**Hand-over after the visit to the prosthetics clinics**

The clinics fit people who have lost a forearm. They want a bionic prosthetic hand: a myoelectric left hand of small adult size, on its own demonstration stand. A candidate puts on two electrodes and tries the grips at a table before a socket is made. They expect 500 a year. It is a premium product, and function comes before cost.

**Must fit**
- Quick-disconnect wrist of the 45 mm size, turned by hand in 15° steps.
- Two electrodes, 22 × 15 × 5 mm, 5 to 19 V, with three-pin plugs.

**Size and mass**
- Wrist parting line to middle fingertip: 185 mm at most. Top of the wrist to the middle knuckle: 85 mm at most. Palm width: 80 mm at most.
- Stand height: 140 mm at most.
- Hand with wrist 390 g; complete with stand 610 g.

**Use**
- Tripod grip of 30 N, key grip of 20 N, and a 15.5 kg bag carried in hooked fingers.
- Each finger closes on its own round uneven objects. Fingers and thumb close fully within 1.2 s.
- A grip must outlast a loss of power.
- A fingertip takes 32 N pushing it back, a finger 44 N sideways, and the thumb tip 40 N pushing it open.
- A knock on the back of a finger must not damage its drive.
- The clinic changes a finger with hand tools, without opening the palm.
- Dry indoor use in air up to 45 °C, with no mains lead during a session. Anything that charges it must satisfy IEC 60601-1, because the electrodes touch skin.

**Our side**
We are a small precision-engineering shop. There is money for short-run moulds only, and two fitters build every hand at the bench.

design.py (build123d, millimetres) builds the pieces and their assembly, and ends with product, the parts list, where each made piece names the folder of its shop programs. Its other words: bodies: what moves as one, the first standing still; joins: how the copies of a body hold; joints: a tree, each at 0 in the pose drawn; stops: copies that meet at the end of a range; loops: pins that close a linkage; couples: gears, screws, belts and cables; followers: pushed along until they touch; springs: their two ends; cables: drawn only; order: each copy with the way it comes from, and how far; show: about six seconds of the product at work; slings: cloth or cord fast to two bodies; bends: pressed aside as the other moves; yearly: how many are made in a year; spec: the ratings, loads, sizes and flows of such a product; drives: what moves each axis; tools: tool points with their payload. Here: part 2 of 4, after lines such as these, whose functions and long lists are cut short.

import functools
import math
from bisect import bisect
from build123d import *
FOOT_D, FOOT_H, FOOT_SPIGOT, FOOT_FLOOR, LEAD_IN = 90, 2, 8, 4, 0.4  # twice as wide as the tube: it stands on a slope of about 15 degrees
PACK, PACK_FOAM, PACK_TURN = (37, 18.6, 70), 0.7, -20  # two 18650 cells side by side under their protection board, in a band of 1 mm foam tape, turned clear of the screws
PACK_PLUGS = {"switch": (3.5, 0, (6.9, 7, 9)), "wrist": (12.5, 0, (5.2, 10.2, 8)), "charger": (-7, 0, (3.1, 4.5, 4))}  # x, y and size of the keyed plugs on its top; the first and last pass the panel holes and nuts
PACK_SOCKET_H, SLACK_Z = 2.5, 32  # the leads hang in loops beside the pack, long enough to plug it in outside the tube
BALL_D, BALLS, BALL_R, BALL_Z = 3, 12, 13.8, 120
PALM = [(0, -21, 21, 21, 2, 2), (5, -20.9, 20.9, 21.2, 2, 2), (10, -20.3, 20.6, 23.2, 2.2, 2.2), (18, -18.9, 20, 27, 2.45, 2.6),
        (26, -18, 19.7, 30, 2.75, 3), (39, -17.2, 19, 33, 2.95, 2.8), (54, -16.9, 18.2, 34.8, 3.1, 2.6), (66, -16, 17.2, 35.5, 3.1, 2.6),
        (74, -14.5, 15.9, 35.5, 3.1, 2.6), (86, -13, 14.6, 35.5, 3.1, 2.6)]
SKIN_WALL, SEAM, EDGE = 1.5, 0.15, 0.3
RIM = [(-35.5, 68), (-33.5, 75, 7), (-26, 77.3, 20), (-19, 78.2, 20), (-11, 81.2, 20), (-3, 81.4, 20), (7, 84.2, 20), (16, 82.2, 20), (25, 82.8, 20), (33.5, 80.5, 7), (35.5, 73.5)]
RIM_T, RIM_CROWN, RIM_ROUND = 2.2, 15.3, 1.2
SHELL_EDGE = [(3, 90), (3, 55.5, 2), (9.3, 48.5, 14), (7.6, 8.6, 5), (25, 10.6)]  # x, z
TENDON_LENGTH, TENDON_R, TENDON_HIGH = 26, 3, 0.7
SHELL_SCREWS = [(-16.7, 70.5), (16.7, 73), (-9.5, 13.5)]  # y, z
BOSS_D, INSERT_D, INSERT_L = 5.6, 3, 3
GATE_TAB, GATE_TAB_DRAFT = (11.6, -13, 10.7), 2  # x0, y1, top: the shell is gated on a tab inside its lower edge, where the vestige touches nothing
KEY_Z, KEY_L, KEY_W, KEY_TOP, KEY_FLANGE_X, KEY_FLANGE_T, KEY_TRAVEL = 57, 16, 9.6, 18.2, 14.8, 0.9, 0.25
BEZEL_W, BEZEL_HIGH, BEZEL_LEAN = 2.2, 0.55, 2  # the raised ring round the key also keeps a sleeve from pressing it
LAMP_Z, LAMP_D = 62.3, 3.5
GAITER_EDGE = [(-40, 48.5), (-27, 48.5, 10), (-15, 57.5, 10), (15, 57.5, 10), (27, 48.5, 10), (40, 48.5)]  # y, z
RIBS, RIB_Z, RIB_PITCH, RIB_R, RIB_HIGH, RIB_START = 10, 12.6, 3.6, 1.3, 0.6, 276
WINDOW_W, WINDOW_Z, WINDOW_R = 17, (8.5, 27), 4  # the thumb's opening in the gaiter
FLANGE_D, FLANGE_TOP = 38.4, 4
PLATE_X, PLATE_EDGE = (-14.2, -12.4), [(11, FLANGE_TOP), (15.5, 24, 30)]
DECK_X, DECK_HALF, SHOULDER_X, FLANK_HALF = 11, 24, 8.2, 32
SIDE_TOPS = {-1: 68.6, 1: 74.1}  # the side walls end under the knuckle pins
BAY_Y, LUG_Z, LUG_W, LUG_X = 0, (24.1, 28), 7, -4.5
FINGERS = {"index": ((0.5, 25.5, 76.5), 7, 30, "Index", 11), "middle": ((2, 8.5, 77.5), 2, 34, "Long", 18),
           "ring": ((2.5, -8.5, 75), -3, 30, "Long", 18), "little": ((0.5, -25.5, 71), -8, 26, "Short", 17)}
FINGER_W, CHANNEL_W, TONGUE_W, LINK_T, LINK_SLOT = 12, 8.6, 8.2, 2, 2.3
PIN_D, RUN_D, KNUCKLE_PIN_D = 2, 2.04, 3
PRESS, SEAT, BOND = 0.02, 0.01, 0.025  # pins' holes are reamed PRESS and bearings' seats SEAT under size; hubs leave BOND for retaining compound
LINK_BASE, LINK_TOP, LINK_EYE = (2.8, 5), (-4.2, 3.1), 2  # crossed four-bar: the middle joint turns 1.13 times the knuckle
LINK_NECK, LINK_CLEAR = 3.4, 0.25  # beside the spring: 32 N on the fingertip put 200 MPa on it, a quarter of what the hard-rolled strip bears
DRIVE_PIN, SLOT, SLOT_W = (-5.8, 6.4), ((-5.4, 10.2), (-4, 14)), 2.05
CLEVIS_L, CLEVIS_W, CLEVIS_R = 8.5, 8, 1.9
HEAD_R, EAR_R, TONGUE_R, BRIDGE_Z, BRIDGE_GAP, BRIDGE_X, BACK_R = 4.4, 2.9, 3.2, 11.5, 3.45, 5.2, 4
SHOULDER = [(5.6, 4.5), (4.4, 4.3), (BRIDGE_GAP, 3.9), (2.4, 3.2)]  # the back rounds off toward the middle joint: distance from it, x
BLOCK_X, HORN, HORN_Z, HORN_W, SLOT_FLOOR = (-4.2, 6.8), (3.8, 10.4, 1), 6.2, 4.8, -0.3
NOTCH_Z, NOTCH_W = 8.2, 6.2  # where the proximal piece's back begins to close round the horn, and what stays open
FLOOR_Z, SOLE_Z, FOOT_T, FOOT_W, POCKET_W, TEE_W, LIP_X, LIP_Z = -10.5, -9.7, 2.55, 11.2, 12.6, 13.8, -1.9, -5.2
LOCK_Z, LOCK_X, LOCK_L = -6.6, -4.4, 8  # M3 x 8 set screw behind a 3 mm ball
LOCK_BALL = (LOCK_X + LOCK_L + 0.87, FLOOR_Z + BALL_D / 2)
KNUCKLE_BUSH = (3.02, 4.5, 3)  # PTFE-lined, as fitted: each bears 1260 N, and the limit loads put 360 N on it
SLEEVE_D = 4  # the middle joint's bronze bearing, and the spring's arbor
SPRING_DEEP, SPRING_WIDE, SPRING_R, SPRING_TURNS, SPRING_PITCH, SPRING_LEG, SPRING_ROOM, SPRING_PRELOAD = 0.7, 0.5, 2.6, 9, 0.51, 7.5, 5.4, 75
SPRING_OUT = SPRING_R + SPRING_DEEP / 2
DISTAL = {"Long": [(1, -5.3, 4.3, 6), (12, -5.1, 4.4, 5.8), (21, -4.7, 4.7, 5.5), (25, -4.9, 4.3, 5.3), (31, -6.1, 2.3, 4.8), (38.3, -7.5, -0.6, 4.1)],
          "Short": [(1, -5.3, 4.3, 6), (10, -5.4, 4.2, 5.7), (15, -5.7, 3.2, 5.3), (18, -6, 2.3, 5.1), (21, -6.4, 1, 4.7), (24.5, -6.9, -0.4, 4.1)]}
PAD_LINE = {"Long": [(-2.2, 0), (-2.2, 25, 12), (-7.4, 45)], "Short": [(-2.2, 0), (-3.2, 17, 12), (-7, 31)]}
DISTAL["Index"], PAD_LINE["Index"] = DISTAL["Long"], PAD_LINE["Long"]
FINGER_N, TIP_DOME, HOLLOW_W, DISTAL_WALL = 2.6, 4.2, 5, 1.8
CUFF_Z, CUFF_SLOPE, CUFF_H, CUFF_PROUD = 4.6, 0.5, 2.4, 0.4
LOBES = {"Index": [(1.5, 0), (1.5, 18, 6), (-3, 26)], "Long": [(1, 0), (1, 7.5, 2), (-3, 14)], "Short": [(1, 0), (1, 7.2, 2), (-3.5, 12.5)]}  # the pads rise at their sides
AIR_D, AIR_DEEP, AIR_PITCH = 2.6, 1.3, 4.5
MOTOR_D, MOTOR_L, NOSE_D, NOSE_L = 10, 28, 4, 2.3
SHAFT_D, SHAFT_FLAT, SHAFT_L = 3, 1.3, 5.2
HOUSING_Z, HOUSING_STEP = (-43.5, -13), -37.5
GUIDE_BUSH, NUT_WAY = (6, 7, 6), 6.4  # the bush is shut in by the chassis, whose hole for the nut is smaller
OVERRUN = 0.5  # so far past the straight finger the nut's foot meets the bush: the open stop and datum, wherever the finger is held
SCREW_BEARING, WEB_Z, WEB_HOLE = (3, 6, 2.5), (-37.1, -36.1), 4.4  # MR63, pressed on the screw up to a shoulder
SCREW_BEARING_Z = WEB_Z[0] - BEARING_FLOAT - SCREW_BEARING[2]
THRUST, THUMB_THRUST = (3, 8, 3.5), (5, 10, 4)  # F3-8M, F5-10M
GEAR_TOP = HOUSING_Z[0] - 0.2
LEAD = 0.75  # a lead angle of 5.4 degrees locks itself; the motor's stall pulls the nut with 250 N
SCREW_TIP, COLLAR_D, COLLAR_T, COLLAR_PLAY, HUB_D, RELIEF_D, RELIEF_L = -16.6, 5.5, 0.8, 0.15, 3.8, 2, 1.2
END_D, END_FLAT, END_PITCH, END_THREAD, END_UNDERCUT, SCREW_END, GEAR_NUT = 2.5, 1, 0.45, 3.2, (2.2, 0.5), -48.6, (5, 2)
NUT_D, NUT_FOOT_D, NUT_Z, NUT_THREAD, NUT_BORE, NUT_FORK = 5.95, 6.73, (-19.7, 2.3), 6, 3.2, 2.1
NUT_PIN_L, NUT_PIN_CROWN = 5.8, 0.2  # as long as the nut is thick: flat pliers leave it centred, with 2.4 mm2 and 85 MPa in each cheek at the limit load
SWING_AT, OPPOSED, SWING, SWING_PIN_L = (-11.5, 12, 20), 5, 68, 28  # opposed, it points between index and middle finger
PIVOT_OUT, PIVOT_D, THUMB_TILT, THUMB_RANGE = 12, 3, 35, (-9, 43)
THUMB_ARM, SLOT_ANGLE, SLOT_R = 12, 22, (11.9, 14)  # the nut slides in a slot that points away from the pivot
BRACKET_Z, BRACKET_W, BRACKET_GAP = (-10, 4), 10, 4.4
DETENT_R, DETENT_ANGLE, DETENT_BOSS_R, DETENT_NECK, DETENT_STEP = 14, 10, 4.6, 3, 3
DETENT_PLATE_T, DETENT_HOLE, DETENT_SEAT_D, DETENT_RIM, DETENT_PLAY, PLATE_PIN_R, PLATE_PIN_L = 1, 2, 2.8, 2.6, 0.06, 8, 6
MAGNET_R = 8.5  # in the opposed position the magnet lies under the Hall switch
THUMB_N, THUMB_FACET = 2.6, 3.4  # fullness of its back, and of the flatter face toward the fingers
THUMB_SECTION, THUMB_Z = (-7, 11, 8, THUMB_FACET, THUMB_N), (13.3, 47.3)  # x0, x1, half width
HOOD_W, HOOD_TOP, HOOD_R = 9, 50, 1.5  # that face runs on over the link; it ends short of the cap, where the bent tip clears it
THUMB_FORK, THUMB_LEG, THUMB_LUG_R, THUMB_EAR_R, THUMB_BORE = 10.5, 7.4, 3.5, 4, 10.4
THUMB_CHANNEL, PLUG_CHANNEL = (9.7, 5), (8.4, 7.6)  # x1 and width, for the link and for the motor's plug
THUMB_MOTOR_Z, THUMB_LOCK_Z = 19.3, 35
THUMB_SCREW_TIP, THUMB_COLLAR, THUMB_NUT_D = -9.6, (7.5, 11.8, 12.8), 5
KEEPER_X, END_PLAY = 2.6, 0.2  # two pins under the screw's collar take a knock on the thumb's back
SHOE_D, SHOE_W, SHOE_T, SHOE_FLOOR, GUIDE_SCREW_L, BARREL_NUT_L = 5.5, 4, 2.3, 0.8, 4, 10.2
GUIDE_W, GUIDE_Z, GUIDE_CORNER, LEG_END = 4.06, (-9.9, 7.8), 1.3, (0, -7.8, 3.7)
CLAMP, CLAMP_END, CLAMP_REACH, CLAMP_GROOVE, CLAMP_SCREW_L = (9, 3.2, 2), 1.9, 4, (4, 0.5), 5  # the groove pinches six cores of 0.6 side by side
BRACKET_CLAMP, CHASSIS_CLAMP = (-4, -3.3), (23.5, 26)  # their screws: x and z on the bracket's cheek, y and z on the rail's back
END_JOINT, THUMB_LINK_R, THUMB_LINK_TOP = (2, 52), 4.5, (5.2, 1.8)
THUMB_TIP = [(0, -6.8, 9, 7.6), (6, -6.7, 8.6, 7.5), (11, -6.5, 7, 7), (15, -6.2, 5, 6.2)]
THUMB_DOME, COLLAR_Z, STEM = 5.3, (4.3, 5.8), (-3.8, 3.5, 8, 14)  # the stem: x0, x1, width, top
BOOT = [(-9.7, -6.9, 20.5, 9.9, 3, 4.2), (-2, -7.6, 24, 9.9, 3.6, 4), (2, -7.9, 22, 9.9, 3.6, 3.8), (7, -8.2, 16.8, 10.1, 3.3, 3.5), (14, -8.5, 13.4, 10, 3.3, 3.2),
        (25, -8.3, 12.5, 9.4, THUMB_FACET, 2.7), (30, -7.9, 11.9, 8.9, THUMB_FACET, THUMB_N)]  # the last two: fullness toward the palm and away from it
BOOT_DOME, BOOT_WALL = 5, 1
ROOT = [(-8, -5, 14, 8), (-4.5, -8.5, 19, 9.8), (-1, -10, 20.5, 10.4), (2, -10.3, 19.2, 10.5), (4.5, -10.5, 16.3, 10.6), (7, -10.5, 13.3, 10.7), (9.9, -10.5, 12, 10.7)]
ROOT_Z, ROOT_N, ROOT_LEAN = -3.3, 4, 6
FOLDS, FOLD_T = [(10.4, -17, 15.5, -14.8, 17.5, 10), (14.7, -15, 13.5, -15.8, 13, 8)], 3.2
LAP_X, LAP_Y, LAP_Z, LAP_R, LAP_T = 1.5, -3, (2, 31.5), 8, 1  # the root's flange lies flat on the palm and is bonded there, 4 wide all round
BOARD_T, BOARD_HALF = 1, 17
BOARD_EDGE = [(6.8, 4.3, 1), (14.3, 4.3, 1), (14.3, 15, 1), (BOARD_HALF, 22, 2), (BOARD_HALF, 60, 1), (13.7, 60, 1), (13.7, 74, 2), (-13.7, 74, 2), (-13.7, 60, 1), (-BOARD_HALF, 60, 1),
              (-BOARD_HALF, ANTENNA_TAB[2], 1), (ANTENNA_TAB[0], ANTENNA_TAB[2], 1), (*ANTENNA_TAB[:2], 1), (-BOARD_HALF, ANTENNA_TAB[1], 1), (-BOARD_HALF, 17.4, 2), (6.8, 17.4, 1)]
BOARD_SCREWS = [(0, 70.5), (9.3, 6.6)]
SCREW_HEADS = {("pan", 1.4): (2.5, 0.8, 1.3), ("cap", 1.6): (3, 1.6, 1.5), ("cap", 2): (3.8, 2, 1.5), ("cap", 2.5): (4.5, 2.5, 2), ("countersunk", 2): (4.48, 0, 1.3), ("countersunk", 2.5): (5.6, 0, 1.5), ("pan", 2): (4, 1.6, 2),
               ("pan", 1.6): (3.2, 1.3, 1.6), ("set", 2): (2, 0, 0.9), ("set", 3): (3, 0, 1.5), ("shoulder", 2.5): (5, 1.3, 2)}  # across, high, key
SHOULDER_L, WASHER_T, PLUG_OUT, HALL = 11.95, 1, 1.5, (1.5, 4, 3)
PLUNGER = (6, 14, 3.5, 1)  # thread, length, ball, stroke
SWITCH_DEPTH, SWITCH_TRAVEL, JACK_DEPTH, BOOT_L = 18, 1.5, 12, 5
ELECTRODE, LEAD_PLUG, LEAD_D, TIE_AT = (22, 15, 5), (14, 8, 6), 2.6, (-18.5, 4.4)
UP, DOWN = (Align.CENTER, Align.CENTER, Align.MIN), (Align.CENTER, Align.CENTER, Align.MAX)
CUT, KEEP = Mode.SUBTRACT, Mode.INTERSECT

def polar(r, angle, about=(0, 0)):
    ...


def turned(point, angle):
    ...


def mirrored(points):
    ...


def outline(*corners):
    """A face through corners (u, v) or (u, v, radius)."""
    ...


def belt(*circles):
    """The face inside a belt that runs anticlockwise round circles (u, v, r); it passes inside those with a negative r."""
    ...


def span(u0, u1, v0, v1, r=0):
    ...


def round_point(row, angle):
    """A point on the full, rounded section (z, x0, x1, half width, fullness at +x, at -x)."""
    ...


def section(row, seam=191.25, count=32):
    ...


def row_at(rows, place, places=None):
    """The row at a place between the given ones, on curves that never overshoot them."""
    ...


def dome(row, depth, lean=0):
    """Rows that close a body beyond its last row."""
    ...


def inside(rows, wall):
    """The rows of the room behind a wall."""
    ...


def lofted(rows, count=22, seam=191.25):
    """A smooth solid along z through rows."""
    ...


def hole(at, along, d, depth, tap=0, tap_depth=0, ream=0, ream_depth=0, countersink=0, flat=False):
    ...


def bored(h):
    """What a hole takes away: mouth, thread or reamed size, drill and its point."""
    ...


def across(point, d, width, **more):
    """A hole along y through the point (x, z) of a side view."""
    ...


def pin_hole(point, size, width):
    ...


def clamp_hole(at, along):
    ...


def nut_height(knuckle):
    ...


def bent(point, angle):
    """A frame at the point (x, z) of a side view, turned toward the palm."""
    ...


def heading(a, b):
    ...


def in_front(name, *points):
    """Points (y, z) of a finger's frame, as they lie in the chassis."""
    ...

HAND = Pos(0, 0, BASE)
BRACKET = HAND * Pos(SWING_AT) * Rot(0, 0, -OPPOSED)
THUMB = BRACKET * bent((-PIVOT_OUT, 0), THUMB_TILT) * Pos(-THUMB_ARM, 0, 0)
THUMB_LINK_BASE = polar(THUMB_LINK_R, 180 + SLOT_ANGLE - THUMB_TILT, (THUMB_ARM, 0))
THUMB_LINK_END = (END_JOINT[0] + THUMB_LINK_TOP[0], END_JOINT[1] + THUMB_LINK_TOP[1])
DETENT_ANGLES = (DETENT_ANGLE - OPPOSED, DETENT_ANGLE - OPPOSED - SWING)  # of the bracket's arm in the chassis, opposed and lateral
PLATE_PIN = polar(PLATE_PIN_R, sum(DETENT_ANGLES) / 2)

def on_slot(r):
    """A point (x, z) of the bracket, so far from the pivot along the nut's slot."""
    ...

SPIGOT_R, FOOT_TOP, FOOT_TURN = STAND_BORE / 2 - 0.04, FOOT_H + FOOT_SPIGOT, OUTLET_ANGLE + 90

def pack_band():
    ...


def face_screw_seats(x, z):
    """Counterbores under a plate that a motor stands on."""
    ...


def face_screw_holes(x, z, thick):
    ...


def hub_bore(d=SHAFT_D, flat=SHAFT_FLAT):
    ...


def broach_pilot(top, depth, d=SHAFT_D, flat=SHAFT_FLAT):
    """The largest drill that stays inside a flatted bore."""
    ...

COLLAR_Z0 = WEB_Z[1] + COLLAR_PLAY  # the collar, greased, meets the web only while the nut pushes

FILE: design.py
HUB_Z = SCREW_BEARING_Z + SCREW_BEARING[2]
SCREW_PROFILE = [(SHAFT_D / 2 - 0.35, SCREW_TIP), (SHAFT_D / 2, SCREW_TIP - 0.35), (SHAFT_D / 2, COLLAR_Z0 + COLLAR_T + RELIEF_L), (RELIEF_D / 2, COLLAR_Z0 + COLLAR_T + RELIEF_L),
                 (RELIEF_D / 2, COLLAR_Z0 + COLLAR_T), (COLLAR_D / 2, COLLAR_Z0 + COLLAR_T)]
JOURNAL_PROFILE = [(COLLAR_D / 2, COLLAR_Z0), (HUB_D / 2, COLLAR_Z0), (HUB_D / 2, HUB_Z), (SHAFT_D / 2, HUB_Z), (SHAFT_D / 2, GEAR_TOP), (END_D / 2, GEAR_TOP),
                   (END_D / 2, SCREW_END + EDGE), (END_D / 2 - EDGE, SCREW_END)]


def make_lead_screw():
    with BuildPart() as screw:
        with BuildSketch(Plane.XZ):
            add(outline((0, SCREW_TIP), *SCREW_PROFILE, *JOURNAL_PROFILE, (0, SCREW_END)))
            add(span(END_UNDERCUT[0] / 2, SHAFT_D, GEAR_TOP - END_UNDERCUT[1], GEAR_TOP), mode=CUT)  # the gear bears on the whole step
        revolve(axis=Axis.Z)
        with BuildSketch(Plane.XZ):
            add(span(END_FLAT, SHAFT_D, SCREW_END, GEAR_TOP))  # drives the gear
        extrude(amount=SHAFT_D, both=True, mode=CUT)
    return screw.part


def nut_thread():
    return hole((0, 0, NUT_Z[0]), (0, 0, 1), SHAFT_D - LEAD, NUT_THREAD + 3, tap=SHAFT_D, tap_depth=NUT_THREAD + 2 * LEAD)


def nut_pin_hole():
    return across((0, 0), 1.8, NUT_D, ream=PIN_D - SEAT, countersink=PIN_D + 0.5)


NUT_FOOT_TOP = HOUSING_Z[1] - GUIDE_BUSH[2] - nut_height(0) - OVERRUN
NUT_PROFILE = [(NUT_D / 2 - EDGE, NUT_Z[1]), (NUT_D / 2, NUT_Z[1] - EDGE), (NUT_D / 2, NUT_FOOT_TOP), (NUT_FOOT_D / 2, NUT_FOOT_TOP)]


def make_spindle_nut():
    """Its origin is the pin of the clevis link."""
    bottom, top = NUT_Z
    with BuildPart() as nut:
        with BuildSketch(Plane.XZ):
            add(outline((NUT_BORE / 2, top), *NUT_PROFILE, (NUT_FOOT_D / 2, bottom + EDGE), (NUT_FOOT_D / 2 - EDGE, bottom),
                        (SHAFT_D / 2, bottom), (SHAFT_D / 2, bottom + NUT_THREAD), (NUT_BORE / 2, bottom + NUT_THREAD + 0.06)))
        revolve(axis=Axis.Z)
        with Locations((0, 0, top)):
            Box(2 * NUT_D, NUT_FORK, 2 * top, align=DOWN, mode=CUT)
        add(bored(nut_pin_hole()), mode=CUT)
    return nut.part


def make_clevis_link():
    """Joins the spindle nut to the finger's drive pin."""
    with BuildPart() as link:
        with BuildSketch(Plane.XZ):
            add(belt((0, 0, CLEVIS_R + 0.1), (0, CLEVIS_L, CLEVIS_R)))
        extrude(amount=LINK_T / 2, both=True)
        with BuildSketch(Plane.XZ):
            with Locations((0, CLEVIS_L)):
                Circle(CLEVIS_R)
        extrude(amount=CLEVIS_W / 2, both=True)
        add([bored(h) for h in clevis_holes()], mode=CUT)
    return link.part


def clevis_holes():
    return [across((0, 0), 1.9, LINK_T, ream=PIN_D + 0.08), pin_hole((0, CLEVIS_L), PIN_D - PRESS, CLEVIS_W)]


# ================================================================ finger
def block_holes():
    return {"side": [across((0, 0), KNUCKLE_BUSH[1] - 0.2, TONGUE_W, ream=KNUCKLE_BUSH[1] - SEAT, countersink=KNUCKLE_BUSH[1] + 0.5), pin_hole(LINK_BASE, PIN_D - PRESS, TONGUE_W)],
            "jig": [hole((LOCK_BALL[0], 0, SOLE_Z), (0, 0, 1), BALL_D + 0.1, 3.8), hole((LOCK_X, 0, LOCK_Z), (1, 0, 0), 2.5, 9.6, tap=3, tap_depth=8.8)]}


def make_knuckle_block():
    palm, back = BLOCK_X
    flank = [(TONGUE_W / 2, SOLE_Z), (TONGUE_W / 2, HORN_Z), (HORN_W / 2, HORN[1] + HORN[2]), (HORN_W / 2, BRIDGE_Z)]
    with BuildPart() as block:
        with BuildSketch(Plane.XZ):
            add(belt((palm, SOLE_Z, 0), (back - 0.5, SOLE_Z + 0.5, 0.5), (back - 4, 4, 4), HORN, (0, 0, HEAD_R)))
        extrude(amount=FOOT_W / 2, both=True)
        with BuildSketch(Plane.YZ):
            add(outline(*flank, *mirrored(flank)))  # it tapers to a horn, which stops the finger when it is straight
            add(span(-LINK_SLOT / 2, LINK_SLOT / 2, SLOT_FLOOR, 20), mode=CUT)
        extrude(amount=FOOT_W, both=True, mode=KEEP)
        with BuildSketch(Plane.XZ):
            add(outline((palm, SOLE_Z), (back, SOLE_Z, 0.5), (back, SOLE_Z + FOOT_T), (palm, SOLE_Z + FOOT_T)))  # the foot of the T-slot
        extrude(amount=FOOT_W / 2, both=True)
        add([bored(h) for group in block_holes().values() for h in group], mode=CUT)
    return block.part


def link_face(length):
    top, notch = (LINK_TOP[0], length + LINK_TOP[1]), SPRING_OUT + LINK_CLEAR
    return belt((*LINK_BASE, LINK_EYE), (0, length, -notch), (*top, LINK_EYE), (*polar(notch, 180 + heading(LINK_BASE, top), (0, length)), LINK_NECK))


def link_holes(*points):
    return [across(p, 1.9, LINK_T, ream=RUN_D) for p in points]


def make_coupling_link(length):
    """As it lies in the straight finger."""
    with BuildPart() as link:
        with BuildSketch(Plane.XZ):
            add(link_face(length))
        extrude(amount=LINK_T / 2, both=True)
        add([bored(h) for h in link_holes(LINK_BASE, (LINK_TOP[0], length + LINK_TOP[1]))], mode=CUT)
    return link.part


def proximal_channel(length):
    """The room in a proximal piece: open to the palm, and to the back at both ends."""
    with BuildPart() as channel:
        for z, x in ((BRIDGE_Z - 4, 4.5), (length - 8, SPRING_OUT), (length, SPRING_OUT)):
            with BuildSketch(Plane.XY.offset(z)):
                add(outline((-30, -CHANNEL_W / 2), (x, -CHANNEL_W / 2, 1.5), (x, CHANNEL_W / 2, 1.5), (-30, CHANNEL_W / 2)))
        loft(ruled=True)
        notch = [(CHANNEL_W / 2, -20), (CHANNEL_W / 2, NOTCH_Z, 2), (NOTCH_W / 2, BRIDGE_Z, 0.8)]
        with BuildSketch(Plane.YZ.offset(-30)):
            add(outline(*notch, *mirrored(notch)))
            add(span(-CHANNEL_W / 2, CHANNEL_W / 2, length - BRIDGE_GAP, length + 20, 0.8))
        extrude(amount=36)
    return channel.part


def drive_slot():
    """The spring keeps the drive pin at its lower end; a knock folds the finger along it."""
    with BuildSketch() as slot:
        SlotArc(Edge.make_three_point_arc(DRIVE_PIN, *SLOT), SLOT_W)
    return slot.face()


def proximal_holes(length):
    return [pin_hole((0, 0), KNUCKLE_PIN_D - PRESS, FINGER_W), pin_hole((0, length), PIN_D - PRESS, FINGER_W)]


def make_proximal(length, machined=True):
    with BuildPart() as piece:
        for z, x in ((-6, BRIDGE_X), (BRIDGE_Z, BRIDGE_X), *((length - under, x) for under, x in SHOULDER), (length + 4, SHOULDER[-1][1])):
            with BuildSketch(Plane.XY.offset(z)):
                add(outline((-12, -FINGER_W / 2), (x, -FINGER_W / 2, BACK_R), (x, FINGER_W / 2, BACK_R), (-12, FINGER_W / 2)))
        loft(ruled=True)
        with BuildSketch(Plane.XZ):
            add(belt((0, 0, HEAD_R), (3, 9, 3), (2.5, length - 6, 2.5), (0, length, EAR_R), (-6.5, length - 5.5, -4), (*SLOT[1], 2.4), (*SLOT[0], 2.4), (*DRIVE_PIN, 2.4), (-5.9, 2.2, -1.2)))
        extrude(amount=FINGER_W, both=True, mode=KEEP)
        add(proximal_channel(length), mode=CUT)
        if machined:
            with BuildSketch(Plane.XZ):
                add(drive_slot())
            extrude(amount=FINGER_W, both=True, mode=CUT)
            add([bored(h) for h in proximal_holes(length)], mode=CUT)
    return piece.part


def above_cuff(rise, edge):
    """The side view above a line parallel to the cuff and on the palm side of an edge."""
    line = lambda x: CUFF_Z + rise - CUFF_SLOPE * x
    return outline((-20, line(-20)), (edge[0][0], line(edge[0][0])), *edge[1:], (-20, edge[-1][1]))


@functools.cache
def distal_skin(kind):
    rows = [(*row, FINGER_N) for row in DISTAL[kind]]
    lean = (sum(rows[-1][1:3]) - sum(rows[-2][1:3])) / 2 / (rows[-1][0] - rows[-2][0])
    return lofted(rows + dome(rows[-1], TIP_DOME, lean), 26)


def tongue_face():
    return belt((0, 0, TONGUE_R), (TONGUE_R, 6, 0), (-2, 12, 0), (*LINK_TOP, LINK_EYE + 0.1))


def pad_room(kind):
    """Where the pad lies on the distal piece."""
    with BuildPart() as room:
        with BuildSketch(Plane.XZ):
            add(above_cuff(1, PAD_LINE[kind]))
        extrude(amount=FINGER_W, both=True)
        for side in (-1, 1):
            with BuildSketch(Plane.XZ.offset(side * TONGUE_W / 2)):
                add(above_cuff(1, LOBES[kind]))
            extrude(amount=side * (FINGER_W - TONGUE_W / 2))
        with BuildSketch(Plane.XZ):
            add(tongue_face())
        extrude(amount=TONGUE_W / 2, both=True, mode=CUT)
    return room.part


def distal_rooms(kind):
    """The hollow behind the pad; the slot for the link with the room for the spring."""
    rows = DISTAL[kind]
    end = rows[-1][0] - 1.5
    roof = [(row_at(rows, z)[2] - DISTAL_WALL, z, 1) for z in (13, rows[3][0], end)]
    with BuildPart() as hollow:
        with BuildSketch(Plane.XZ):
            add(outline((-30, 13), *roof, (-30, end)))
        extrude(amount=HOLLOW_W / 2, both=True)
        fillet([e for e in hollow.edges() if abs(e.center().Y) > 1 and e.center().X > -29], 0.6)
    under = SPRING_OUT
    lip = CUFF_Z + CUFF_H - CUFF_SLOPE * under + 0.1  # the spring's leg bears on the full wall, above the cuff
    with BuildPart() as slots:
        with BuildSketch(Plane.XZ):
            add(outline((-7, -30), (0, -30), (0, 6.4), (-7, 6.4)))
        extrude(amount=LINK_SLOT / 2, both=True)
        with BuildSketch(Plane.XZ):
            add(outline((-under - 0.15, -30), (3.5, -30), (3.5, lip), (under, lip), (under, SPRING_LEG + 0.7), (0.6, SPRING_LEG + 0.7), (-under - 0.15, 1.2, 2.5)))
        extrude(amount=SPRING_ROOM / 2, both=True)
    return hollow.part, slots.part


def distal_holes():
    return [pin_hole((0, 0), SLEEVE_D, TONGUE_W), pin_hole(LINK_TOP, PIN_D - PRESS, TONGUE_W)]


SLEEVE_R, SLEEVE_EDGE = SLEEVE_D / 2 - BOND, 0.2


def make_middle_sleeve():
    """Bonded in both cheeks of the distal piece; it turns, greased, on the middle pin."""
    with BuildPart() as sleeve:
        Cylinder(SLEEVE_R, TONGUE_W, align=UP)
        chamfer(sleeve.edges().filter_by(GeomType.CIRCLE), SLEEVE_EDGE)
        Cylinder(RUN_D / 2, TONGUE_W, align=UP, mode=CUT)
    return sleeve.part


def make_distal(kind, machined=True):
    with BuildPart() as piece:
        add(distal_skin(kind))
        with BuildSketch(Plane.XZ):
            add(above_cuff(CUFF_H, [(10, 0), (10, 60)]))
        extrude(amount=FINGER_W, both=True, mode=KEEP)
        with BuildSketch(Plane.XZ):
            add(tongue_face())
        extrude(amount=TONGUE_W / 2, both=True)
        add([pad_room(kind), *distal_rooms(kind)], mode=CUT)
        if machined:
            add([bored(h) for h in distal_holes()], mode=CUT)
    return piece.part


def air_pockets(kind, out=1):
    """Blind holes in the pad's inner face."""
    (x0, z0), (x1, z1, _), (x2, z2) = PAD_LINE[kind]
    line = lambda z: x0 + (x1 - x0) * z / z1 if z < z1 else x1 + (x2 - x1) * (z - z1) / (z2 - z1)
    places = [15 + AIR_PITCH * k for k in range(int((DISTAL[kind][-1][0] - 17) / AIR_PITCH) + 1)]
    return [bored(hole((line(z) + out, 0, z), (-1, 0, 0), AIR_D, AIR_DEEP + out, flat=True)) for z in places]


def make_pad(kind):
    _, x0, x1, half = DISTAL[kind][0]
    with BuildPart() as cuff:
        add(Solid.make_loft([Wire([section((0, x0 - proud, x1 + proud, half + proud, FINGER_N)).edge().transform_geometry(
            Matrix([[1, 0, 0, 0], [0, 1, 0, 0], [-CUFF_SLOPE, 0, 1, CUFF_Z + rise], [0, 0, 0, 1]]))])
            for rise, proud in ((0, 0.1), (CUFF_H / 2, CUFF_PROUD), (CUFF_H, 0.25))]))
        with BuildSketch(Plane.XZ):
            add(tongue_face())
        extrude(amount=TONGUE_W / 2, both=True, mode=CUT)
    with BuildPart() as pad:
        add(distal_skin(kind))
        add(pad_room(kind), mode=KEEP)
        add(cuff.part)
        add(air_pockets(kind), mode=CUT)
    return pad.part


def spring_path(angle):
    """From the leg in the proximal piece, round the middle pin, to the leg in the distal piece, which is bent by the angle."""
    turns = SPRING_TURNS + angle / 360
    wide, lean = turns * SPRING_PITCH, SPRING_PITCH / (math.tau * SPRING_R)
    coil = Edge.make_helix(SPRING_PITCH, wide, SPRING_R, center=(0, 0, -wide / 2), lefthand=False)
    start, end = coil @ 0, coil @ 1
    return [Edge.make_line(start - Vector(0, SPRING_LEG, 0), start), coil, Edge.make_line(end, end + Vector(*polar(SPRING_LEG, 90 + angle), 0))]


def make_return_spring(angle):
    """Torsion spring about z, as fitted."""
    first, coil, last = spring_path(angle)
    with BuildPart() as spring:
        Cylinder(SPRING_OUT, abs((coil @ 1).Z) * 2 + SPRING_WIDE)
        Cylinder(SPRING_OUT - SPRING_DEEP, 2 * SPRING_ROOM, mode=CUT)
        for leg in (first, last):
            with BuildSketch(Plane(leg @ 0, x_dir=(0, 0, 1), z_dir=leg % 0)):
                Rectangle(SPRING_WIDE - 0.01, SPRING_DEEP - 0.01)
            extrude(amount=SPRING_LEG)
    return spring.part


# ================================================================ thumb
def bracket_holes():
    bottom, top = BRACKET_Z
    return {"top": [hole((*polar(DETENT_R, DETENT_ANGLE), top), (0, 0, -1), PLUNGER[0] - 1, top - bottom + 1, tap=PLUNGER[0], tap_depth=top - bottom - DETENT_STEP + 2),
                    hole((*polar(MAGNET_R, DETENT_ANGLE), top), (0, 0, -1), 3.05, 1.1, flat=True)],
            "bottom": [hole((0, 0, bottom), (0, 0, 1), 2.9, top - bottom + 0.5, ream=3.04, countersink=3.6)],
            "side": [pin_hole((-PIVOT_OUT, 0), PIVOT_D + 0.04, BRACKET_W), pin_hole(on_slot(THUMB_LINK_R), PIN_D - PRESS, BRACKET_W),
                     clamp_hole((BRACKET_CLAMP[0], BRACKET_W / 2, BRACKET_CLAMP[1]), (0, -1, 0))]}


def make_thumb_bracket():
    """Its origin lies on the swing axis, at the height of the thumb's pivot."""
    (bottom, top), r = BRACKET_Z, BRACKET_W / 2
    waist = lambda side: (*turned((DETENT_R / 2, side * (DETENT_NECK + 3.2)), DETENT_ANGLE), -3.2)
    with BuildPart() as bracket:
        with BuildSketch(Plane.XZ):
            add(belt((r + 1, bottom, 0), (r + 1, top, 0), (-PIVOT_OUT, 0, top), (*on_slot(SLOT_R[1]), 4.2), (-PIVOT_OUT - 6, bottom, 0)))
        extrude(amount=r, both=True)
        with BuildSketch(Plane.XY.offset(-20)):
            add(belt((-35, -r, 0), (0, 0, r), (-35, r, 0)))
            add(span(-40, 1.4 - PIVOT_OUT, -BRACKET_GAP / 2, BRACKET_GAP / 2, 2.1), mode=CUT)
        extrude(amount=40, mode=KEEP)
        with BuildSketch(Plane.XY.offset(top)):  # the arm: its boss holds the plunger and meets the chassis at both ends of the swing
            add(belt((0, 0, r), waist(-1), (*polar(DETENT_R, DETENT_ANGLE), DETENT_BOSS_R), waist(1)))
        extrude(amount=bottom + DETENT_STEP - top)
        with BuildSketch(Plane.XZ):
            add(belt(*[(*on_slot(r), THUMB_NUT_D / 2) for r in SLOT_R]))
        extrude(amount=BRACKET_W, both=True, mode=CUT)
        add([bored(h) for group in bracket_holes().values() for h in group], mode=CUT)
    return bracket.part


def clamp_eye():
    return hole((0, 0, 0), (0, 0, 1), 1.7, CLAMP[2] + 0.5)


def make_lead_clamp():
    """Its origin lies under its screw; the lead runs through it along y."""
    long, wide, high = CLAMP
    with BuildPart() as clamp:
        with BuildSketch():
            add(span(-CLAMP_END, long - CLAMP_END, -wide / 2, wide / 2, 0.8))
        extrude(amount=high)
        with Locations((CLAMP_REACH, 0)):
            Box(CLAMP_GROOVE[0], 2 * wide, CLAMP_GROOVE[1], align=UP, mode=CUT)
        add(bored(clamp_eye()), mode=CUT)
    return clamp.part


def detent_plate_face():
    """The ball rides on it from one seat to the other."""
    opposed, lateral = DETENT_ANGLES
    return belt((0, 0, DETENT_RIM), (*polar(DETENT_R, lateral), DETENT_RIM), (*polar(DETENT_R / 2, (opposed + lateral) / 2), DETENT_R / 2 + DETENT_RIM - 0.6), (*polar(DETENT_R, opposed), DETENT_RIM))


def detent_plate_holes():
    through = lambda at, size: hole((*at, DETENT_PLATE_T), (0, 0, -1), round(size - 0.16, 1), DETENT_PLATE_T + 1, ream=size)
    seats = [hole((*polar(DETENT_R, a), DETENT_PLATE_T), (0, 0, -1), DETENT_HOLE, DETENT_PLATE_T + 1, countersink=DETENT_SEAT_D) for a in DETENT_ANGLES]
    return [through((0, 0), PIVOT_D + DETENT_PLAY), through(PLATE_PIN, PIN_D + DETENT_PLAY), *seats]


def make_detent_plate():
    """Its origin lies on the swing axis."""
    with BuildPart() as plate:
        with BuildSketch():
            add(detent_plate_face())
        extrude(amount=DETENT_PLATE_T)
        add([bored(h) for h in detent_plate_holes()], mode=CUT)
    return plate.part


def thumb_hood():
    with BuildPart() as hood:
        with BuildSketch(Plane.YZ.offset(THUMB_CHANNEL[0])):
            add(span(-HOOD_W / 2, HOOD_W / 2, THUMB_Z[1] - 2 * HOOD_R, HOOD_TOP, HOOD_R))
        extrude(amount=5)
        with BuildSketch():
            add(Face(section((0, *THUMB_SECTION))))
        extrude(amount=END_JOINT[1], mode=KEEP)
    return hood.part

def thumb_rooms():
    """The rooms in the thumb's body that open toward its tip and toward its root."""
    with BuildPart() as upper:
        with BuildSketch(Plane.XY.offset(THUMB_MOTOR_Z)):
            Circle(THUMB_BORE / 2)
            add([span(0, x1, -wide / 2, wide / 2, 1.2) for x1, wide in (THUMB_CHANNEL, PLUG_CHANNEL)])
        extrude(amount=60)
        with BuildSketch(Plane.XY.offset(THUMB_Z[0])):
            add([span(THUMB_THRUST[1] / 2 - 0.4, x1, -wide / 2, wide / 2, 1.2) for x1, wide in (THUMB_CHANNEL, PLUG_CHANNEL)])
        extrude(amount=THUMB_MOTOR_Z - THUMB_Z[0])
        with Locations((END_JOINT[0], 0, THUMB_Z[1])):
            Box(24, THUMB_FORK, 30, align=UP)
        add(thumb_hood(), mode=CUT)
    with BuildPart() as lower:
        with Locations((5, 0, THUMB_Z[0])):
            Box(30, THUMB_FORK, 40, align=DOWN)
    return upper.part, lower.part


KEEPERS = [(side * KEEPER_X, THUMB_COLLAR[1] - END_PLAY - PIN_D / 2) for side in (-1, 1)]


def guide_slot():
    return span(-GUIDE_W / 2, GUIDE_W / 2, *GUIDE_Z, GUIDE_CORNER)


def thumb_holes():
    half, seat = THUMB_SECTION[2], THUMB_COLLAR[2] + THUMB_THRUST[2] - THUMB_Z[0]
    return {"seat": [hole((0, 0, THUMB_Z[0]), (0, 0, 1), THUMB_THRUST[1] - SEAT, seat, flat=True)],
            "root": [hole((0, 0, THUMB_Z[0] + seat), (0, 0, 1), NOSE_D - 0.2, 4, ream=NOSE_D + 0.02), *face_screw_seats(0, THUMB_Z[0] + seat)],
            "face": face_screw_holes(0, THUMB_Z[0] + seat, THUMB_MOTOR_Z - THUMB_Z[0] - seat),
            "head": [hole((END_JOINT[0], -half, END_JOINT[1]), (0, 1, 0), 5.2, 1.3, flat=True)],
            "side": [pin_hole((THUMB_ARM, 0), PIVOT_D - PRESS, 2 * THUMB_LEG), hole((0, -half, THUMB_LOCK_Z), (0, 1, 0), 1.6, 5, tap=2, tap_depth=4),
                     *[pin_hole(point, PIN_D - PRESS, 2 * THUMB_LEG) for point in KEEPERS],
                     hole((END_JOINT[0], -half, END_JOINT[1]), (0, 1, 0), 2.8, 5, ream=PIVOT_D),
                     hole((END_JOINT[0], THUMB_FORK / 2, END_JOINT[1]), (0, 1, 0), 2.05, 5, tap=2.5, tap_depth=4)]}


def make_thumb_body(machined=True):
    bottom, top = THUMB_Z
    with BuildPart() as body:
        with BuildSketch(Plane.XY.offset(bottom)):
            add(Face(section((0, *THUMB_SECTION))))
        extrude(amount=END_JOINT[1])
        with BuildSketch(Plane.XZ):
            add(span(-10, 15, bottom, top))
            add(belt((END_JOINT[0] - 6, top - 1, 0), (END_JOINT[0] + 8, top - 1, 0), (*END_JOINT, THUMB_EAR_R)))
        extrude(amount=10, both=True, mode=KEEP)
        with BuildSketch(Plane.XZ):
            add(belt((THUMB_ARM, 0, THUMB_LUG_R), (4.4, bottom + 2, 2.2), (0, bottom + 2, 2.2), (*KEEPERS[0], 2.1), LEG_END))
        extrude(amount=THUMB_LEG, both=True)
        add(thumb_hood())
        add(thumb_rooms(), mode=CUT)
        if machined:
            with BuildSketch(Plane.XZ):
                add(guide_slot())
            extrude(amount=THUMB_LEG, both=True, mode=CUT)
            add([bored(h) for group in thumb_holes().values() for h in group], mode=CUT)
    return body.part


THUMB_HUB_TOP = THUMB_COLLAR[2] + THUMB_THRUST[2]
THUMB_SCREW_PROFILE = [(SHAFT_D / 2 - 0.35, THUMB_SCREW_TIP), (SHAFT_D / 2, THUMB_SCREW_TIP + 0.35), (SHAFT_D / 2, THUMB_COLLAR[1] - RELIEF_L), (RELIEF_D / 2, THUMB_COLLAR[1] - RELIEF_L),
                       (RELIEF_D / 2, THUMB_COLLAR[1]), (THUMB_COLLAR[0] / 2, THUMB_COLLAR[1]), (THUMB_COLLAR[0] / 2, THUMB_COLLAR[2]), ((THUMB_THRUST[0] + SEAT) / 2, THUMB_COLLAR[2]),
                       ((THUMB_THRUST[0] + SEAT) / 2, THUMB_HUB_TOP - 0.5), (THUMB_THRUST[0] / 2 - 0.3, THUMB_HUB_TOP - 0.2)]
THUMB_SOCKET, THUMB_PILOT, BARREL_NUT_R = 2.7, 3, THUMB_NUT_D / 2 - 0.025


def make_thumb_screw():
    top = THUMB_SCREW_PROFILE[-1][1]
    with BuildPart() as screw:
        with BuildSketch(Plane.XZ):
            add(outline((0, THUMB_SCREW_TIP), *THUMB_SCREW_PROFILE, (0, top)))
        revolve(axis=Axis.Z)
        add(bored(broach_pilot(top, THUMB_PILOT)), mode=CUT)
        with BuildSketch(Plane.XY.offset(top)):
            add(hub_bore())  # on the motor's shaft
        extrude(amount=-THUMB_SOCKET, mode=CUT)
    return screw.part


def barrel_nut_holes():
    return [*[hole((0, side * BARREL_NUT_L / 2, 0), (0, -side, 0), 1.25, 5, tap=1.6, tap_depth=4.2) for side in (-1, 1)],
            hole((0, 0, BARREL_NUT_R), (0, 0, -1), SHAFT_D - LEAD, THUMB_NUT_D + 3, tap=SHAFT_D, tap_depth=THUMB_NUT_D + 2 * LEAD)]


def make_barrel_nut():
    with BuildPart() as nut:
        Cylinder(BARREL_NUT_R, BARREL_NUT_L, rotation=(90, 0, 0))
        chamfer(nut.edges().filter_by(GeomType.CIRCLE), EDGE)
        add([bored(h) for h in barrel_nut_holes()], mode=CUT)
    return nut.part


def shoe_holes():
    return [hole((0, 0, SHOE_T), (0, 0, -1), SCREW_HEADS["cap", 1.6][0] + 0.1, SHOE_T - SHOE_FLOOR, flat=True), hole((0, 0, SHOE_FLOOR), (0, 0, -1), 1.7, SHOE_FLOOR + 0.5)]


def make_guide_shoe():
    with BuildPart() as shoe:
        with BuildSketch():
            Circle(SHOE_D / 2)
            Rectangle(SHOE_W, 2 * SHOE_D, mode=KEEP)
        extrude(amount=SHOE_T)
        add([bored(h) for h in shoe_holes()], mode=CUT)
    return shoe.part


def thumb_link_face():
    (x0, z0), (x1, z1) = THUMB_LINK_BASE, THUMB_LINK_END
    waist = lambda side, z: (x0 + (x1 - x0) * (z - z0) / (z1 - z0) + side * 11.3, z, -10)
    return belt((x0, z0, LINK_EYE), waist(1, z0 + 6), waist(1, z1 - 6), (x1, z1, LINK_EYE), waist(-1, z1 - 6), waist(-1, z0 + 6))


def make_thumb_link():
    with BuildPart() as link:
        with BuildSketch(Plane.XZ):
            add(thumb_link_face())
        extrude(amount=LINK_T / 2, both=True)
        add([bored(h) for h in link_holes(THUMB_LINK_BASE, THUMB_LINK_END)], mode=CUT)
    return link.part


@functools.cache
def thumb_skin():
    rows = [(*row, THUMB_N) for row in THUMB_TIP]
    return lofted(rows + dome(rows[-1], THUMB_DOME, -0.2))


def thumb_stem():
    x0, x1, wide, top = STEM
    with BuildPart() as stem:
        with BuildSketch(Plane.XZ):
            add(outline((x0, COLLAR_Z[0]), (x1 + 2, COLLAR_Z[0]), (x1 - 1.5, top, 2), (x0, top, 2)))
        extrude(amount=wide / 2, both=True)
    return stem.part


def tip_slot():
    with BuildPart() as slot:
        with BuildSketch(Plane.XZ):
            add(span(2.4, 12, -30, COLLAR_Z[0]))
        extrude(amount=LINK_SLOT / 2, both=True)
    return slot.part


def tip_holes():
    wide = THUMB_FORK - 0.4
    return [pin_hole((0, 0), PIVOT_D + 0.04, wide), pin_hole(THUMB_LINK_TOP, PIN_D - PRESS, wide)]


def make_thumb_tip(machined=True):
    """Its origin is the end joint."""
    low, high = COLLAR_Z
    with BuildPart() as tip:
        add(thumb_skin())
        with BuildSketch(Plane.XZ):
            add(outline((-12, 0.5), (-THUMB_EAR_R - 1.2, 0.5), (-THUMB_EAR_R, low, 3), (12, low), (12, high), (-12, high)))
        extrude(amount=10, both=True, mode=KEEP)
        with BuildSketch(Plane.XZ):
            add(belt((0, 0, THUMB_EAR_R - 0.5), (*THUMB_LINK_TOP, LINK_EYE + 0.1), (6.6, high - 0.5, 0), (-4.8, high - 0.5, 0), (-3.3, 0.5, 1.8)))
        extrude(amount=THUMB_FORK / 2 - 0.2, both=True)
        add(thumb_stem())
        add(tip_slot(), mode=CUT)
        if machined:
            add([bored(h) for h in tip_holes()], mode=CUT)
    return tip.part


def make_thumb_cap():
    with BuildPart() as cap:
        add(thumb_skin())
        split(bisect_by=Plane.XY.offset(COLLAR_Z[1]))
        add(thumb_stem(), mode=CUT)
    return cap.part


# ================================================================ covers
@functools.cache
def palm_skin():
    return lofted(PALM, seam=101.25)


@functools.cache
def palm_room():
    rows = inside(PALM, SKIN_WALL)
    return lofted([row_at(rows, FLANGE_TOP), *rows[2:-1], (PALM[-1][0] + 1, *rows[-1][1:])], seam=101.25)


def back_x(y, z):
    """Where the back of the hand lies."""
    _, x0, x1, half, n, _ = row_at(PALM, z)
    return (x0 + x1) / 2 + (x1 - x0) / 2 * (1 - abs(y / half) ** n) ** (1 / n)


def shell_field(grow=0):
    """The part of the side view that the back shell covers."""
    edge = [(x - grow, z - grow, *r) for x, z, *r in SHELL_EDGE]
    return outline(*edge, (edge[-1][0], edge[0][1]))


def key_oval(grow):
    return Face(Wire([Edge.make_ellipse(KEY_W / 2 + grow, KEY_L / 2 + grow)]))


def shell_outside():
    """The shell's outer form, with a tendon behind each knuckle and the bezel round the key."""
    with BuildPart() as form:
        add(palm_skin())
        for name in FINGERS:
            rings = []
            for f, sunk in ((0, 0), (0.35, 0), (0.7, 0.2), (1, TENDON_HIGH + 0.4)):
                (y, z), = in_front(name, (0, 7 - TENDON_LENGTH * f - 3 * f))
                slope = (back_x(y + 0.5, z) - back_x(y - 0.5, z))
                centre = Vector(back_x(y, z), y, z) + Vector(1, -slope, 0).normalized() * (TENDON_HIGH - TENDON_R - sunk)
                rings.append(Wire.make_circle(TENDON_R, Plane(centre, x_dir=(-1, 0, 0), z_dir=(0, 0, 1))))
            add(Solid.make_loft(rings))
        for sunk in (2, 0):
            with BuildSketch(Plane(Pos(KEY_TOP + BEZEL_HIGH - sunk, 0, KEY_Z) * Rot(0, -BEZEL_LEAN, 0) * Plane.YZ.location)):
                add(key_oval(BEZEL_W + sunk))
        loft()
    return form.part


def key_window():
    with BuildPart() as window:
        for x, grow in ((KEY_FLANGE_X + KEY_FLANGE_T, 0.15), (KEY_TOP - 1.3, 0.2), (KEY_TOP + 1.2, 1.6)):
            with BuildSketch(Plane.YZ.offset(x)):
                with Locations((0, KEY_Z)):
                    add(key_oval(grow))
        loft(ruled=True)
    return window.part


def shell_room():
    """The room under the shell, less its bosses, its gate tab and the collar that guides the key."""
    with BuildPart() as room:
        add(palm_room())
        for y, z in SHELL_SCREWS:
            with Locations(Plane.YZ.offset(DECK_X) * Pos(y, z)):
                Cone(BOSS_D / 2, BOSS_D / 2 + 0.25, 12, align=UP, mode=CUT)
                deep = INSERT_L + 0.5 if z > KEY_Z else back_x(y, z) - DECK_X - 2
                Cone(INSERT_D / 2, INSERT_D / 2 - 0.012 * deep, deep, align=UP)
        with BuildSketch(Plane.YZ.offset(GATE_TAB[0])):
            add(span(-DECK_HALF, GATE_TAB[1], FLANGE_TOP + 1, GATE_TAB[2]))
        extrude(amount=8, taper=-GATE_TAB_DRAFT, mode=CUT)
        for x, grow in ((KEY_FLANGE_X + KEY_FLANGE_T, 1.3), (KEY_TOP, 2.8)):
            with BuildSketch(Plane.YZ.offset(x)):
                with Locations((0, KEY_Z)):
                    add(key_oval(grow))
        loft(mode=CUT)
    return room.part


def shell_corners():
    """What is cut from the shell's upper corners, under the ends of the rim."""
    with BuildPart() as corners:
        for side, top in SIDE_TOPS.items():
            with BuildSketch(Plane.XZ.offset(-side * (FLANK_HALF - 0.5))):
                add(outline((0, top - 3.8 - 2 * SEAM), (10, top + 4.2 - 2 * SEAM, 3), (30, top + 4.2 - 2 * SEAM), (30, 100), (0, 100)))
            extrude(amount=-side * 20)
    return corners.part


def shell_trim():
    """The prism that the shell's outline cuts out of its form."""
    with BuildPart() as trim:
        with BuildSketch(Plane.XZ):
            add(shell_field())
        extrude(amount=40, both=True)
        top = [(y, z - RIM_T - SEAM, *r) for y, z, *r in RIM]
        with BuildSketch(Plane.YZ):
            add(outline((-40, top[0][1] - 0.5), (top[0][0] - 0.2, top[0][1] - 0.5), *top[1:-1], (top[-1][0] + 0.2, top[-1][1] - 0.5), (40, top[-1][1] - 0.5), (40, 100), (-40, 100)))
        extrude(amount=30, mode=CUT)
        add(shell_corners(), mode=CUT)
    return trim.part


def make_back_shell():
    with BuildPart() as shell:
        add(shell_outside())
        add(shell_room(), mode=CUT)
        add(shell_trim(), mode=KEEP)
        add(key_window(), mode=CUT)
    return shell.part


def make_key():
    """The program key; z points out of the back of the hand."""
    high = KEY_TOP - KEY_FLANGE_X
    with BuildPart() as key:
        with BuildSketch():
            add(key_oval(0))
        extrude(amount=high)
        fillet(key.edges().sort_by(Axis.Z)[-1], 0.7)
        with BuildSketch():
            add(key_oval(1.1))
        extrude(amount=KEY_FLANGE_T)
        with Locations((0, LAMP_Z - KEY_Z, 0)):
            Cylinder(LAMP_D / 2 - 0.04, high, align=UP, mode=CUT)
    return key.part


def make_lamp_lens():
    with BuildPart() as lens:
        Cylinder(LAMP_D / 2, KEY_TOP - KEY_FLANGE_X + 0.1, align=UP)
        fillet(lens.edges().sort_by(Axis.Z)[-1], 0.4)
    return lens.part


def gaiter_rib(k):
    """A rib that runs from the little finger's edge round to the palm."""
    z = RIB_Z + k * RIB_PITCH
    row, end = row_at(PALM, z), 150 if z > WINDOW_Z[1] + 6 else 215
    rings = []
    for i in range(15):
        angle = RIB_START + (end - RIB_START) * i / 14
        along = round_point(row, angle + 0.5) - round_point(row, angle - 0.5)
        out = along.cross(round_point(row_at(PALM, z + 0.5), angle) - round_point(row_at(PALM, z - 0.5), angle)).normalized()
        sunk = RIB_HIGH + 0.15 if i in (0, 14) else 0
        rings.append(Wire.make_circle(RIB_R, Plane(round_point(row, angle) + out * (RIB_HIGH - RIB_R - sunk), x_dir=-out, z_dir=along)))
    return Solid.make_loft(rings)


def gaiter_room():
    with BuildPart() as room:
        add(palm_room())
        with BuildSketch(Plane.YZ.offset(PLATE_X[0])):  # here it lies on the chassis's plate
            add(span(-30, 30, LUG_Z[1] + 1, 100))
        extrude(amount=-10, mode=CUT)
        with Locations((0, 0, -1)):
            Cylinder(FLANGE_D / 2 - 0.01, FLANGE_TOP + 1.5, align=UP)
    return room.part


def gaiter_openings():
    """What is cut from the gaiter's sleeve: the shell's field, the top, the thumb's window and a way for the driver."""
    with BuildPart() as back:
        with BuildSketch(Plane.XZ):
            add(shell_field(SEAM))
        extrude(amount=45, both=True)
        with BuildSketch(Plane.YZ):
            add(outline(*GAITER_EDGE, (40, 100), (-40, 100)))
            add(span(-40, 40, -1, SEAM))
        extrude(amount=30, both=True)
    with BuildPart() as palm:
        for angle in (OPPOSED, OPPOSED + SWING):
            with BuildSketch(Plane(Pos(*SWING_AT[:2], 0) * Rot(0, 0, -angle) * Plane.YZ.location)):
                add(span(-WINDOW_W / 2, WINDOW_W / 2, *WINDOW_Z, WINDOW_R))
            extrude(amount=-20)
        with BuildSketch(Plane.YZ.offset(-8)):
            with Locations(SHELL_SCREWS[2]):
                Circle(2.2)
        extrude(amount=-20)
    return back.part, palm.part


def gaiter_outside():
    with BuildPart() as form:
        add(palm_skin())
        add([gaiter_rib(k) for k in range(RIBS)])
    return form.part


def make_palm_gaiter():
    with BuildPart() as gaiter:
        add(gaiter_outside())
        add(gaiter_room(), mode=CUT)
        for opening in gaiter_openings():
            add(opening, mode=CUT)
    return gaiter.part


ROOT_FRAME = THUMB.inverse() * BRACKET * bent((0, ROOT_Z), -ROOT_LEAN) * Plane((0, 0, 0), x_dir=(0, 1, 0), z_dir=(-1, 0, 0)).location
PALM_FRAME = THUMB.inverse() * HAND  # both as they lie in the frame of the thumb's body


def boot_form(sleeve, wall=0):
    """The boot's sleeve, folds and root or, behind a wall, their room."""
    with BuildPart() as form:
        add(lofted([*reversed(dome(sleeve[0], wall - BOOT_DOME)), *sleeve], 30, 11.25))
        split(bisect_by=Plane(ROOT_FRAME).offset(FOLDS[0][0]))
        for out, *crest in FOLDS:
            with BuildPart() as fold:
                with BuildSketch(Plane(ROOT_FRAME).offset(out)):
                    add(span(*(size + side * wall for size, side in zip(crest, (1, -1, 1, -1, -1)))))
                extrude(amount=FOLD_T / 2 - wall, both=True)
                fillet(fold.edges().filter_by(Plane(ROOT_FRAME)), FOLD_T / 2 - wall - 0.1)
        add(ROOT_FRAME * lofted(inside([(*row, ROOT_N) for row in ROOT], wall), 24, 101.25))
    return form.part


def boot_room():
    with BuildPart() as room:
        add(boot_form(inside(BOOT, BOOT_WALL)[:-1], BOOT_WALL))
        with BuildSketch(Plane.XY.offset(BOOT[-2][0] - 1)):
            add(Face(section((0, *THUMB_SECTION))))
        extrude(amount=40)
    return room.part


def boot_skin():
    with BuildPart() as skin:
        add(PALM_FRAME * lofted(inside(PALM, -LAP_T), seam=281.25))
        for view, ends in ((Plane.XZ, (-40, LAP_X)), (Plane.YZ, (LAP_Y, 50))):
            with BuildSketch(Plane(PALM_FRAME * view.location)):
                add(span(*ends, *LAP_Z, LAP_R))
            extrude(amount=40, both=True, mode=KEEP)
        add(boot_form(BOOT))
        add(PALM_FRAME * palm_skin(), mode=CUT)
    return skin.part


def make_thumb_gaiter():
    with BuildPart() as boot:
        add(boot_skin())
        add(boot_room(), mode=CUT)
    return boot.part


def make_main_board():
    with BuildPart() as board:
        with BuildSketch():
            add(outline(*BOARD_EDGE))
            with Locations(*BOARD_SCREWS):
                Circle(1.1, mode=CUT)
        extrude(amount=BOARD_T)
    return board.part


# ================================================================ bought parts
def make_screw(kind, d, length):
    """Cap (ISO 4762), countersunk (ISO 10642), pan (ISO 7045), set (ISO 4026) or shoulder screw."""
    r, tip = d / 2, 0.12 * d
    head, high, key = SCREW_HEADS[kind, d]
    top = {"cap": [(r, 0), (head / 2, 0), (head / 2, 0.9 * high), (head / 2 - 0.1 * high, high), (0, high)], "countersunk": [(r, r - head / 2), (head / 2, 0), (0, 0)],
           "pan": [(r, 0), (head / 2, 0), (head / 2, 0.45 * high), (0.3 * head, high), (0, high)], "set": [(r, 0), (0, 0)],
           "shoulder": [(r, -SHOULDER_L), (PIVOT_D / 2, -SHOULDER_L), (PIVOT_D / 2, 0), (head / 2, 0), (head / 2, high - 0.2), (head / 2 - 0.2, high), (0, high)]}[kind]
    with BuildPart() as screw:
        with BuildSketch(Plane.XZ):
            add(outline((0, -length), (r - tip, -length), (r, tip - length), *top))
        revolve(axis=Axis.Z)
        with BuildSketch(Plane.XY.offset(high)):
            if kind == "pan":
                Rectangle(key, 0.5)
                Rectangle(0.5, key)
            else:
                RegularPolygon(key / 2, 6, major_radius=False)
        extrude(amount=-0.45 * d, mode=CUT)
    return screw.part


def make_pin(d, length):
    """ISO 8734."""
    with BuildPart() as pin:
        Cylinder(d / 2, length, align=UP)
        chamfer(pin.edges().filter_by(GeomType.CIRCLE), 0.1 * d)
    return pin.part


def make_needle_roller():
    """ISO 3096, with rounded ends."""
    r, long, crown = PIN_D / 2, NUT_PIN_L, NUT_PIN_CROWN
    with BuildPart() as roller:
        with BuildSketch(Plane.XZ):
            with BuildLine():
                TangentArc((0, 0), (r, crown), tangent=(1, 0))
                Line((r, crown), (r, long - crown))
                TangentArc((0, long), (r, long - crown), tangent=(1, 0))
                Line((0, long), (0, 0))
            make_face()
        revolve(axis=Axis.Z)
    return roller.part


def make_insert():
    with BuildPart() as insert:
        Cylinder(INSERT_D / 2, INSERT_L, align=DOWN)
        Cylinder(1, INSERT_L, align=DOWN, mode=CUT)
    return insert.part


def make_ring(bore, outside, high, edge=0):
    """A bearing's ring or washer, a magnet or a plunger."""
    with BuildPart() as ring:
        Cylinder(outside / 2, high, align=UP)
        if edge:
            chamfer(ring.edges().filter_by(GeomType.CIRCLE), edge)
        if bore:
            Cylinder(bore / 2, high, align=UP, mode=CUT)
    return ring.part


def make_knuckle_bush():
    """Wrapped steel strip, lined with bronze and PTFE."""
    bore, outside, long = KNUCKLE_BUSH
    with BuildPart() as bush:
        Cylinder(outside / 2, long, align=UP)
        chamfer(bush.edges().filter_by(GeomType.CIRCLE), 0.2)
        Cylinder(bore / 2, long, align=UP, mode=CUT)
        with Locations((0, -outside / 2, 0)):
            Box(0.1, outside, long, align=UP, mode=CUT)  # the joint, on the unloaded side
    return bush.part


def make_ball(d, z=0):
    with BuildPart() as ball:
        with Locations((0, 0, z)):
            Sphere(d / 2)
    return ball.part


def make_nut(d, flats, high):
    with BuildPart() as nut:
        with BuildSketch():
            RegularPolygon(flats / 2, 6, major_radius=False)
            Circle(d / 2, mode=CUT)
        extrude(amount=high)
    return nut.part


def make_plunger_body():
    """Its nose lies on z = 0."""
    d, length, ball, stroke = PLUNGER
    with BuildPart() as body:
        Cylinder(d / 2, length, align=DOWN)
        chamfer(body.edges().filter_by(GeomType.CIRCLE), 0.3)
        Cylinder(ball / 2 - 0.02, 1, align=DOWN, mode=CUT)
        with Locations((0, 0, -0.15)):
            Cylinder(ball / 2 + 0.05, 0.6 * length, align=DOWN, mode=CUT)
        with Locations((0, 0, -length)):
            Box(2 * d, 1, 1, align=UP, mode=CUT)
    return body.part


def make_switch_body():
    """Latching panel push button, 12 mm; the head seats on z = 0."""
    with BuildPart() as body:
        Cylinder(7, 1.5, align=UP)
        chamfer(body.edges().sort_by(Axis.Z)[-1], 0.8)
        Cylinder(6, 12, align=DOWN)
        Cylinder(5, SWITCH_DEPTH, align=DOWN)
        with Locations((0, 0, -SWITCH_DEPTH)):
            Cone(2, 4, BOOT_L, align=DOWN)  # shrunk over the tags and the lead
        with Locations((0, 0, -1 - SWITCH_TRAVEL)):
            Cylinder(4.6, 9, align=UP, mode=CUT)
    return body.part


def make_switch_button():
    with BuildPart() as button:
        with Locations((0, 0, -1)):
            Cylinder(4.5, 2.8, align=UP)
        fillet(button.edges().sort_by(Axis.Z)[-1], 0.25)
    return button.part


def make_charging_socket():
    """DC panel socket 3.5 x 1.35; the flange seats on z = 0."""
    with BuildPart() as socket:
        Cylinder(5.1, 1.5, align=UP)
        chamfer(socket.edges().sort_by(Axis.Z)[-1], 0.5)
        Cylinder(4, JACK_DEPTH, align=DOWN)
        with Locations((0, 0, 1.5)):
            Cylinder(1.95, 9, align=DOWN, mode=CUT)
        with Locations((0, 0, -7.5)):
            Cylinder(0.65, 8, align=UP)
        with Locations((0, 0, -JACK_DEPTH)):
            Cone(1.3, 3.2, BOOT_L, align=DOWN)  # shrunk over the tags and the lead
    return socket.part


def make_battery_pack():
    with BuildPart() as pack:
        with BuildSketch():
            SlotOverall(*PACK[:2])
        extrude(amount=PACK[2])
        fillet(pack.edges().filter_by(Plane.XY), 0.8)
        with BuildSketch(Plane.XY.offset(1)):
            add(pack_band())
        extrude(amount=FOOT_TOP - FOOT_FLOOR - 1)
        for x, y, (long, wide, _) in PACK_PLUGS.values():
            with Locations((x, y, PACK[2])):
                Box(long + 1.2, wide + 1.2, PACK_SOCKET_H, align=UP)
                add(make_pack_plug(long, wide, PACK_SOCKET_H), mode=CUT)
    return pack.part


def make_pack_plug(long, wide, high):
    with BuildPart() as plug:
        Box(long, wide, high, align=UP)
        chamfer(plug.edges().filter_by(Axis.Z).group_by(Axis.Y)[-1], long / 4)  # keys it
    return plug.part


def make_cable_tie():
    """Drawn shut round the two electrode cables; its head stops behind the tube's wall."""
    with BuildPart() as tie:
        with BuildSketch(Plane.XZ):
            SlotOverall(2 * LEAD_D + 2.2, LEAD_D + 2)
            with Locations((0, LEAD_D / 2 + 2.2)):
                Rectangle(4.5, 3.5)
            SlotOverall(2 * LEAD_D + 0.2, LEAD_D, mode=CUT)
        extrude(amount=1.25, both=True)
    return tie.part


def make_board_socket(deep, wide, high):
    """Side entry: the mouth lies on x = 0 and faces +x."""
    with BuildPart() as socket:
        Box(deep, wide, high, align=(Align.MAX, Align.CENTER, Align.MIN))
        with Locations((0, 0, 0.5)):
            Box(0.7 * deep, wide - 1.2, high - 0.9, align=(Align.MAX, Align.CENTER, Align.MIN), mode=CUT)
            Box(0.7 * deep, 0.6, high, align=(Align.MAX, Align.CENTER, Align.MIN), mode=CUT)  # keyway
    return socket.part


def make_board_plug(deep, wide, high):
    with BuildPart() as plug:
        with Locations((0, 0, 0.5)):
            Box(0.7 * deep, wide - 1.2, high - 0.9, align=(Align.MAX, Align.CENTER, Align.MIN))
            Box(0.7 * deep, 0.6, high - 0.6, align=(Align.MAX, Align.CENTER, Align.MIN))
        with Locations((0, 0, 0.2)):
            Box(PLUG_OUT, wide, high - 0.3, align=(Align.MIN, Align.CENTER, Align.MIN))
    return plug.part
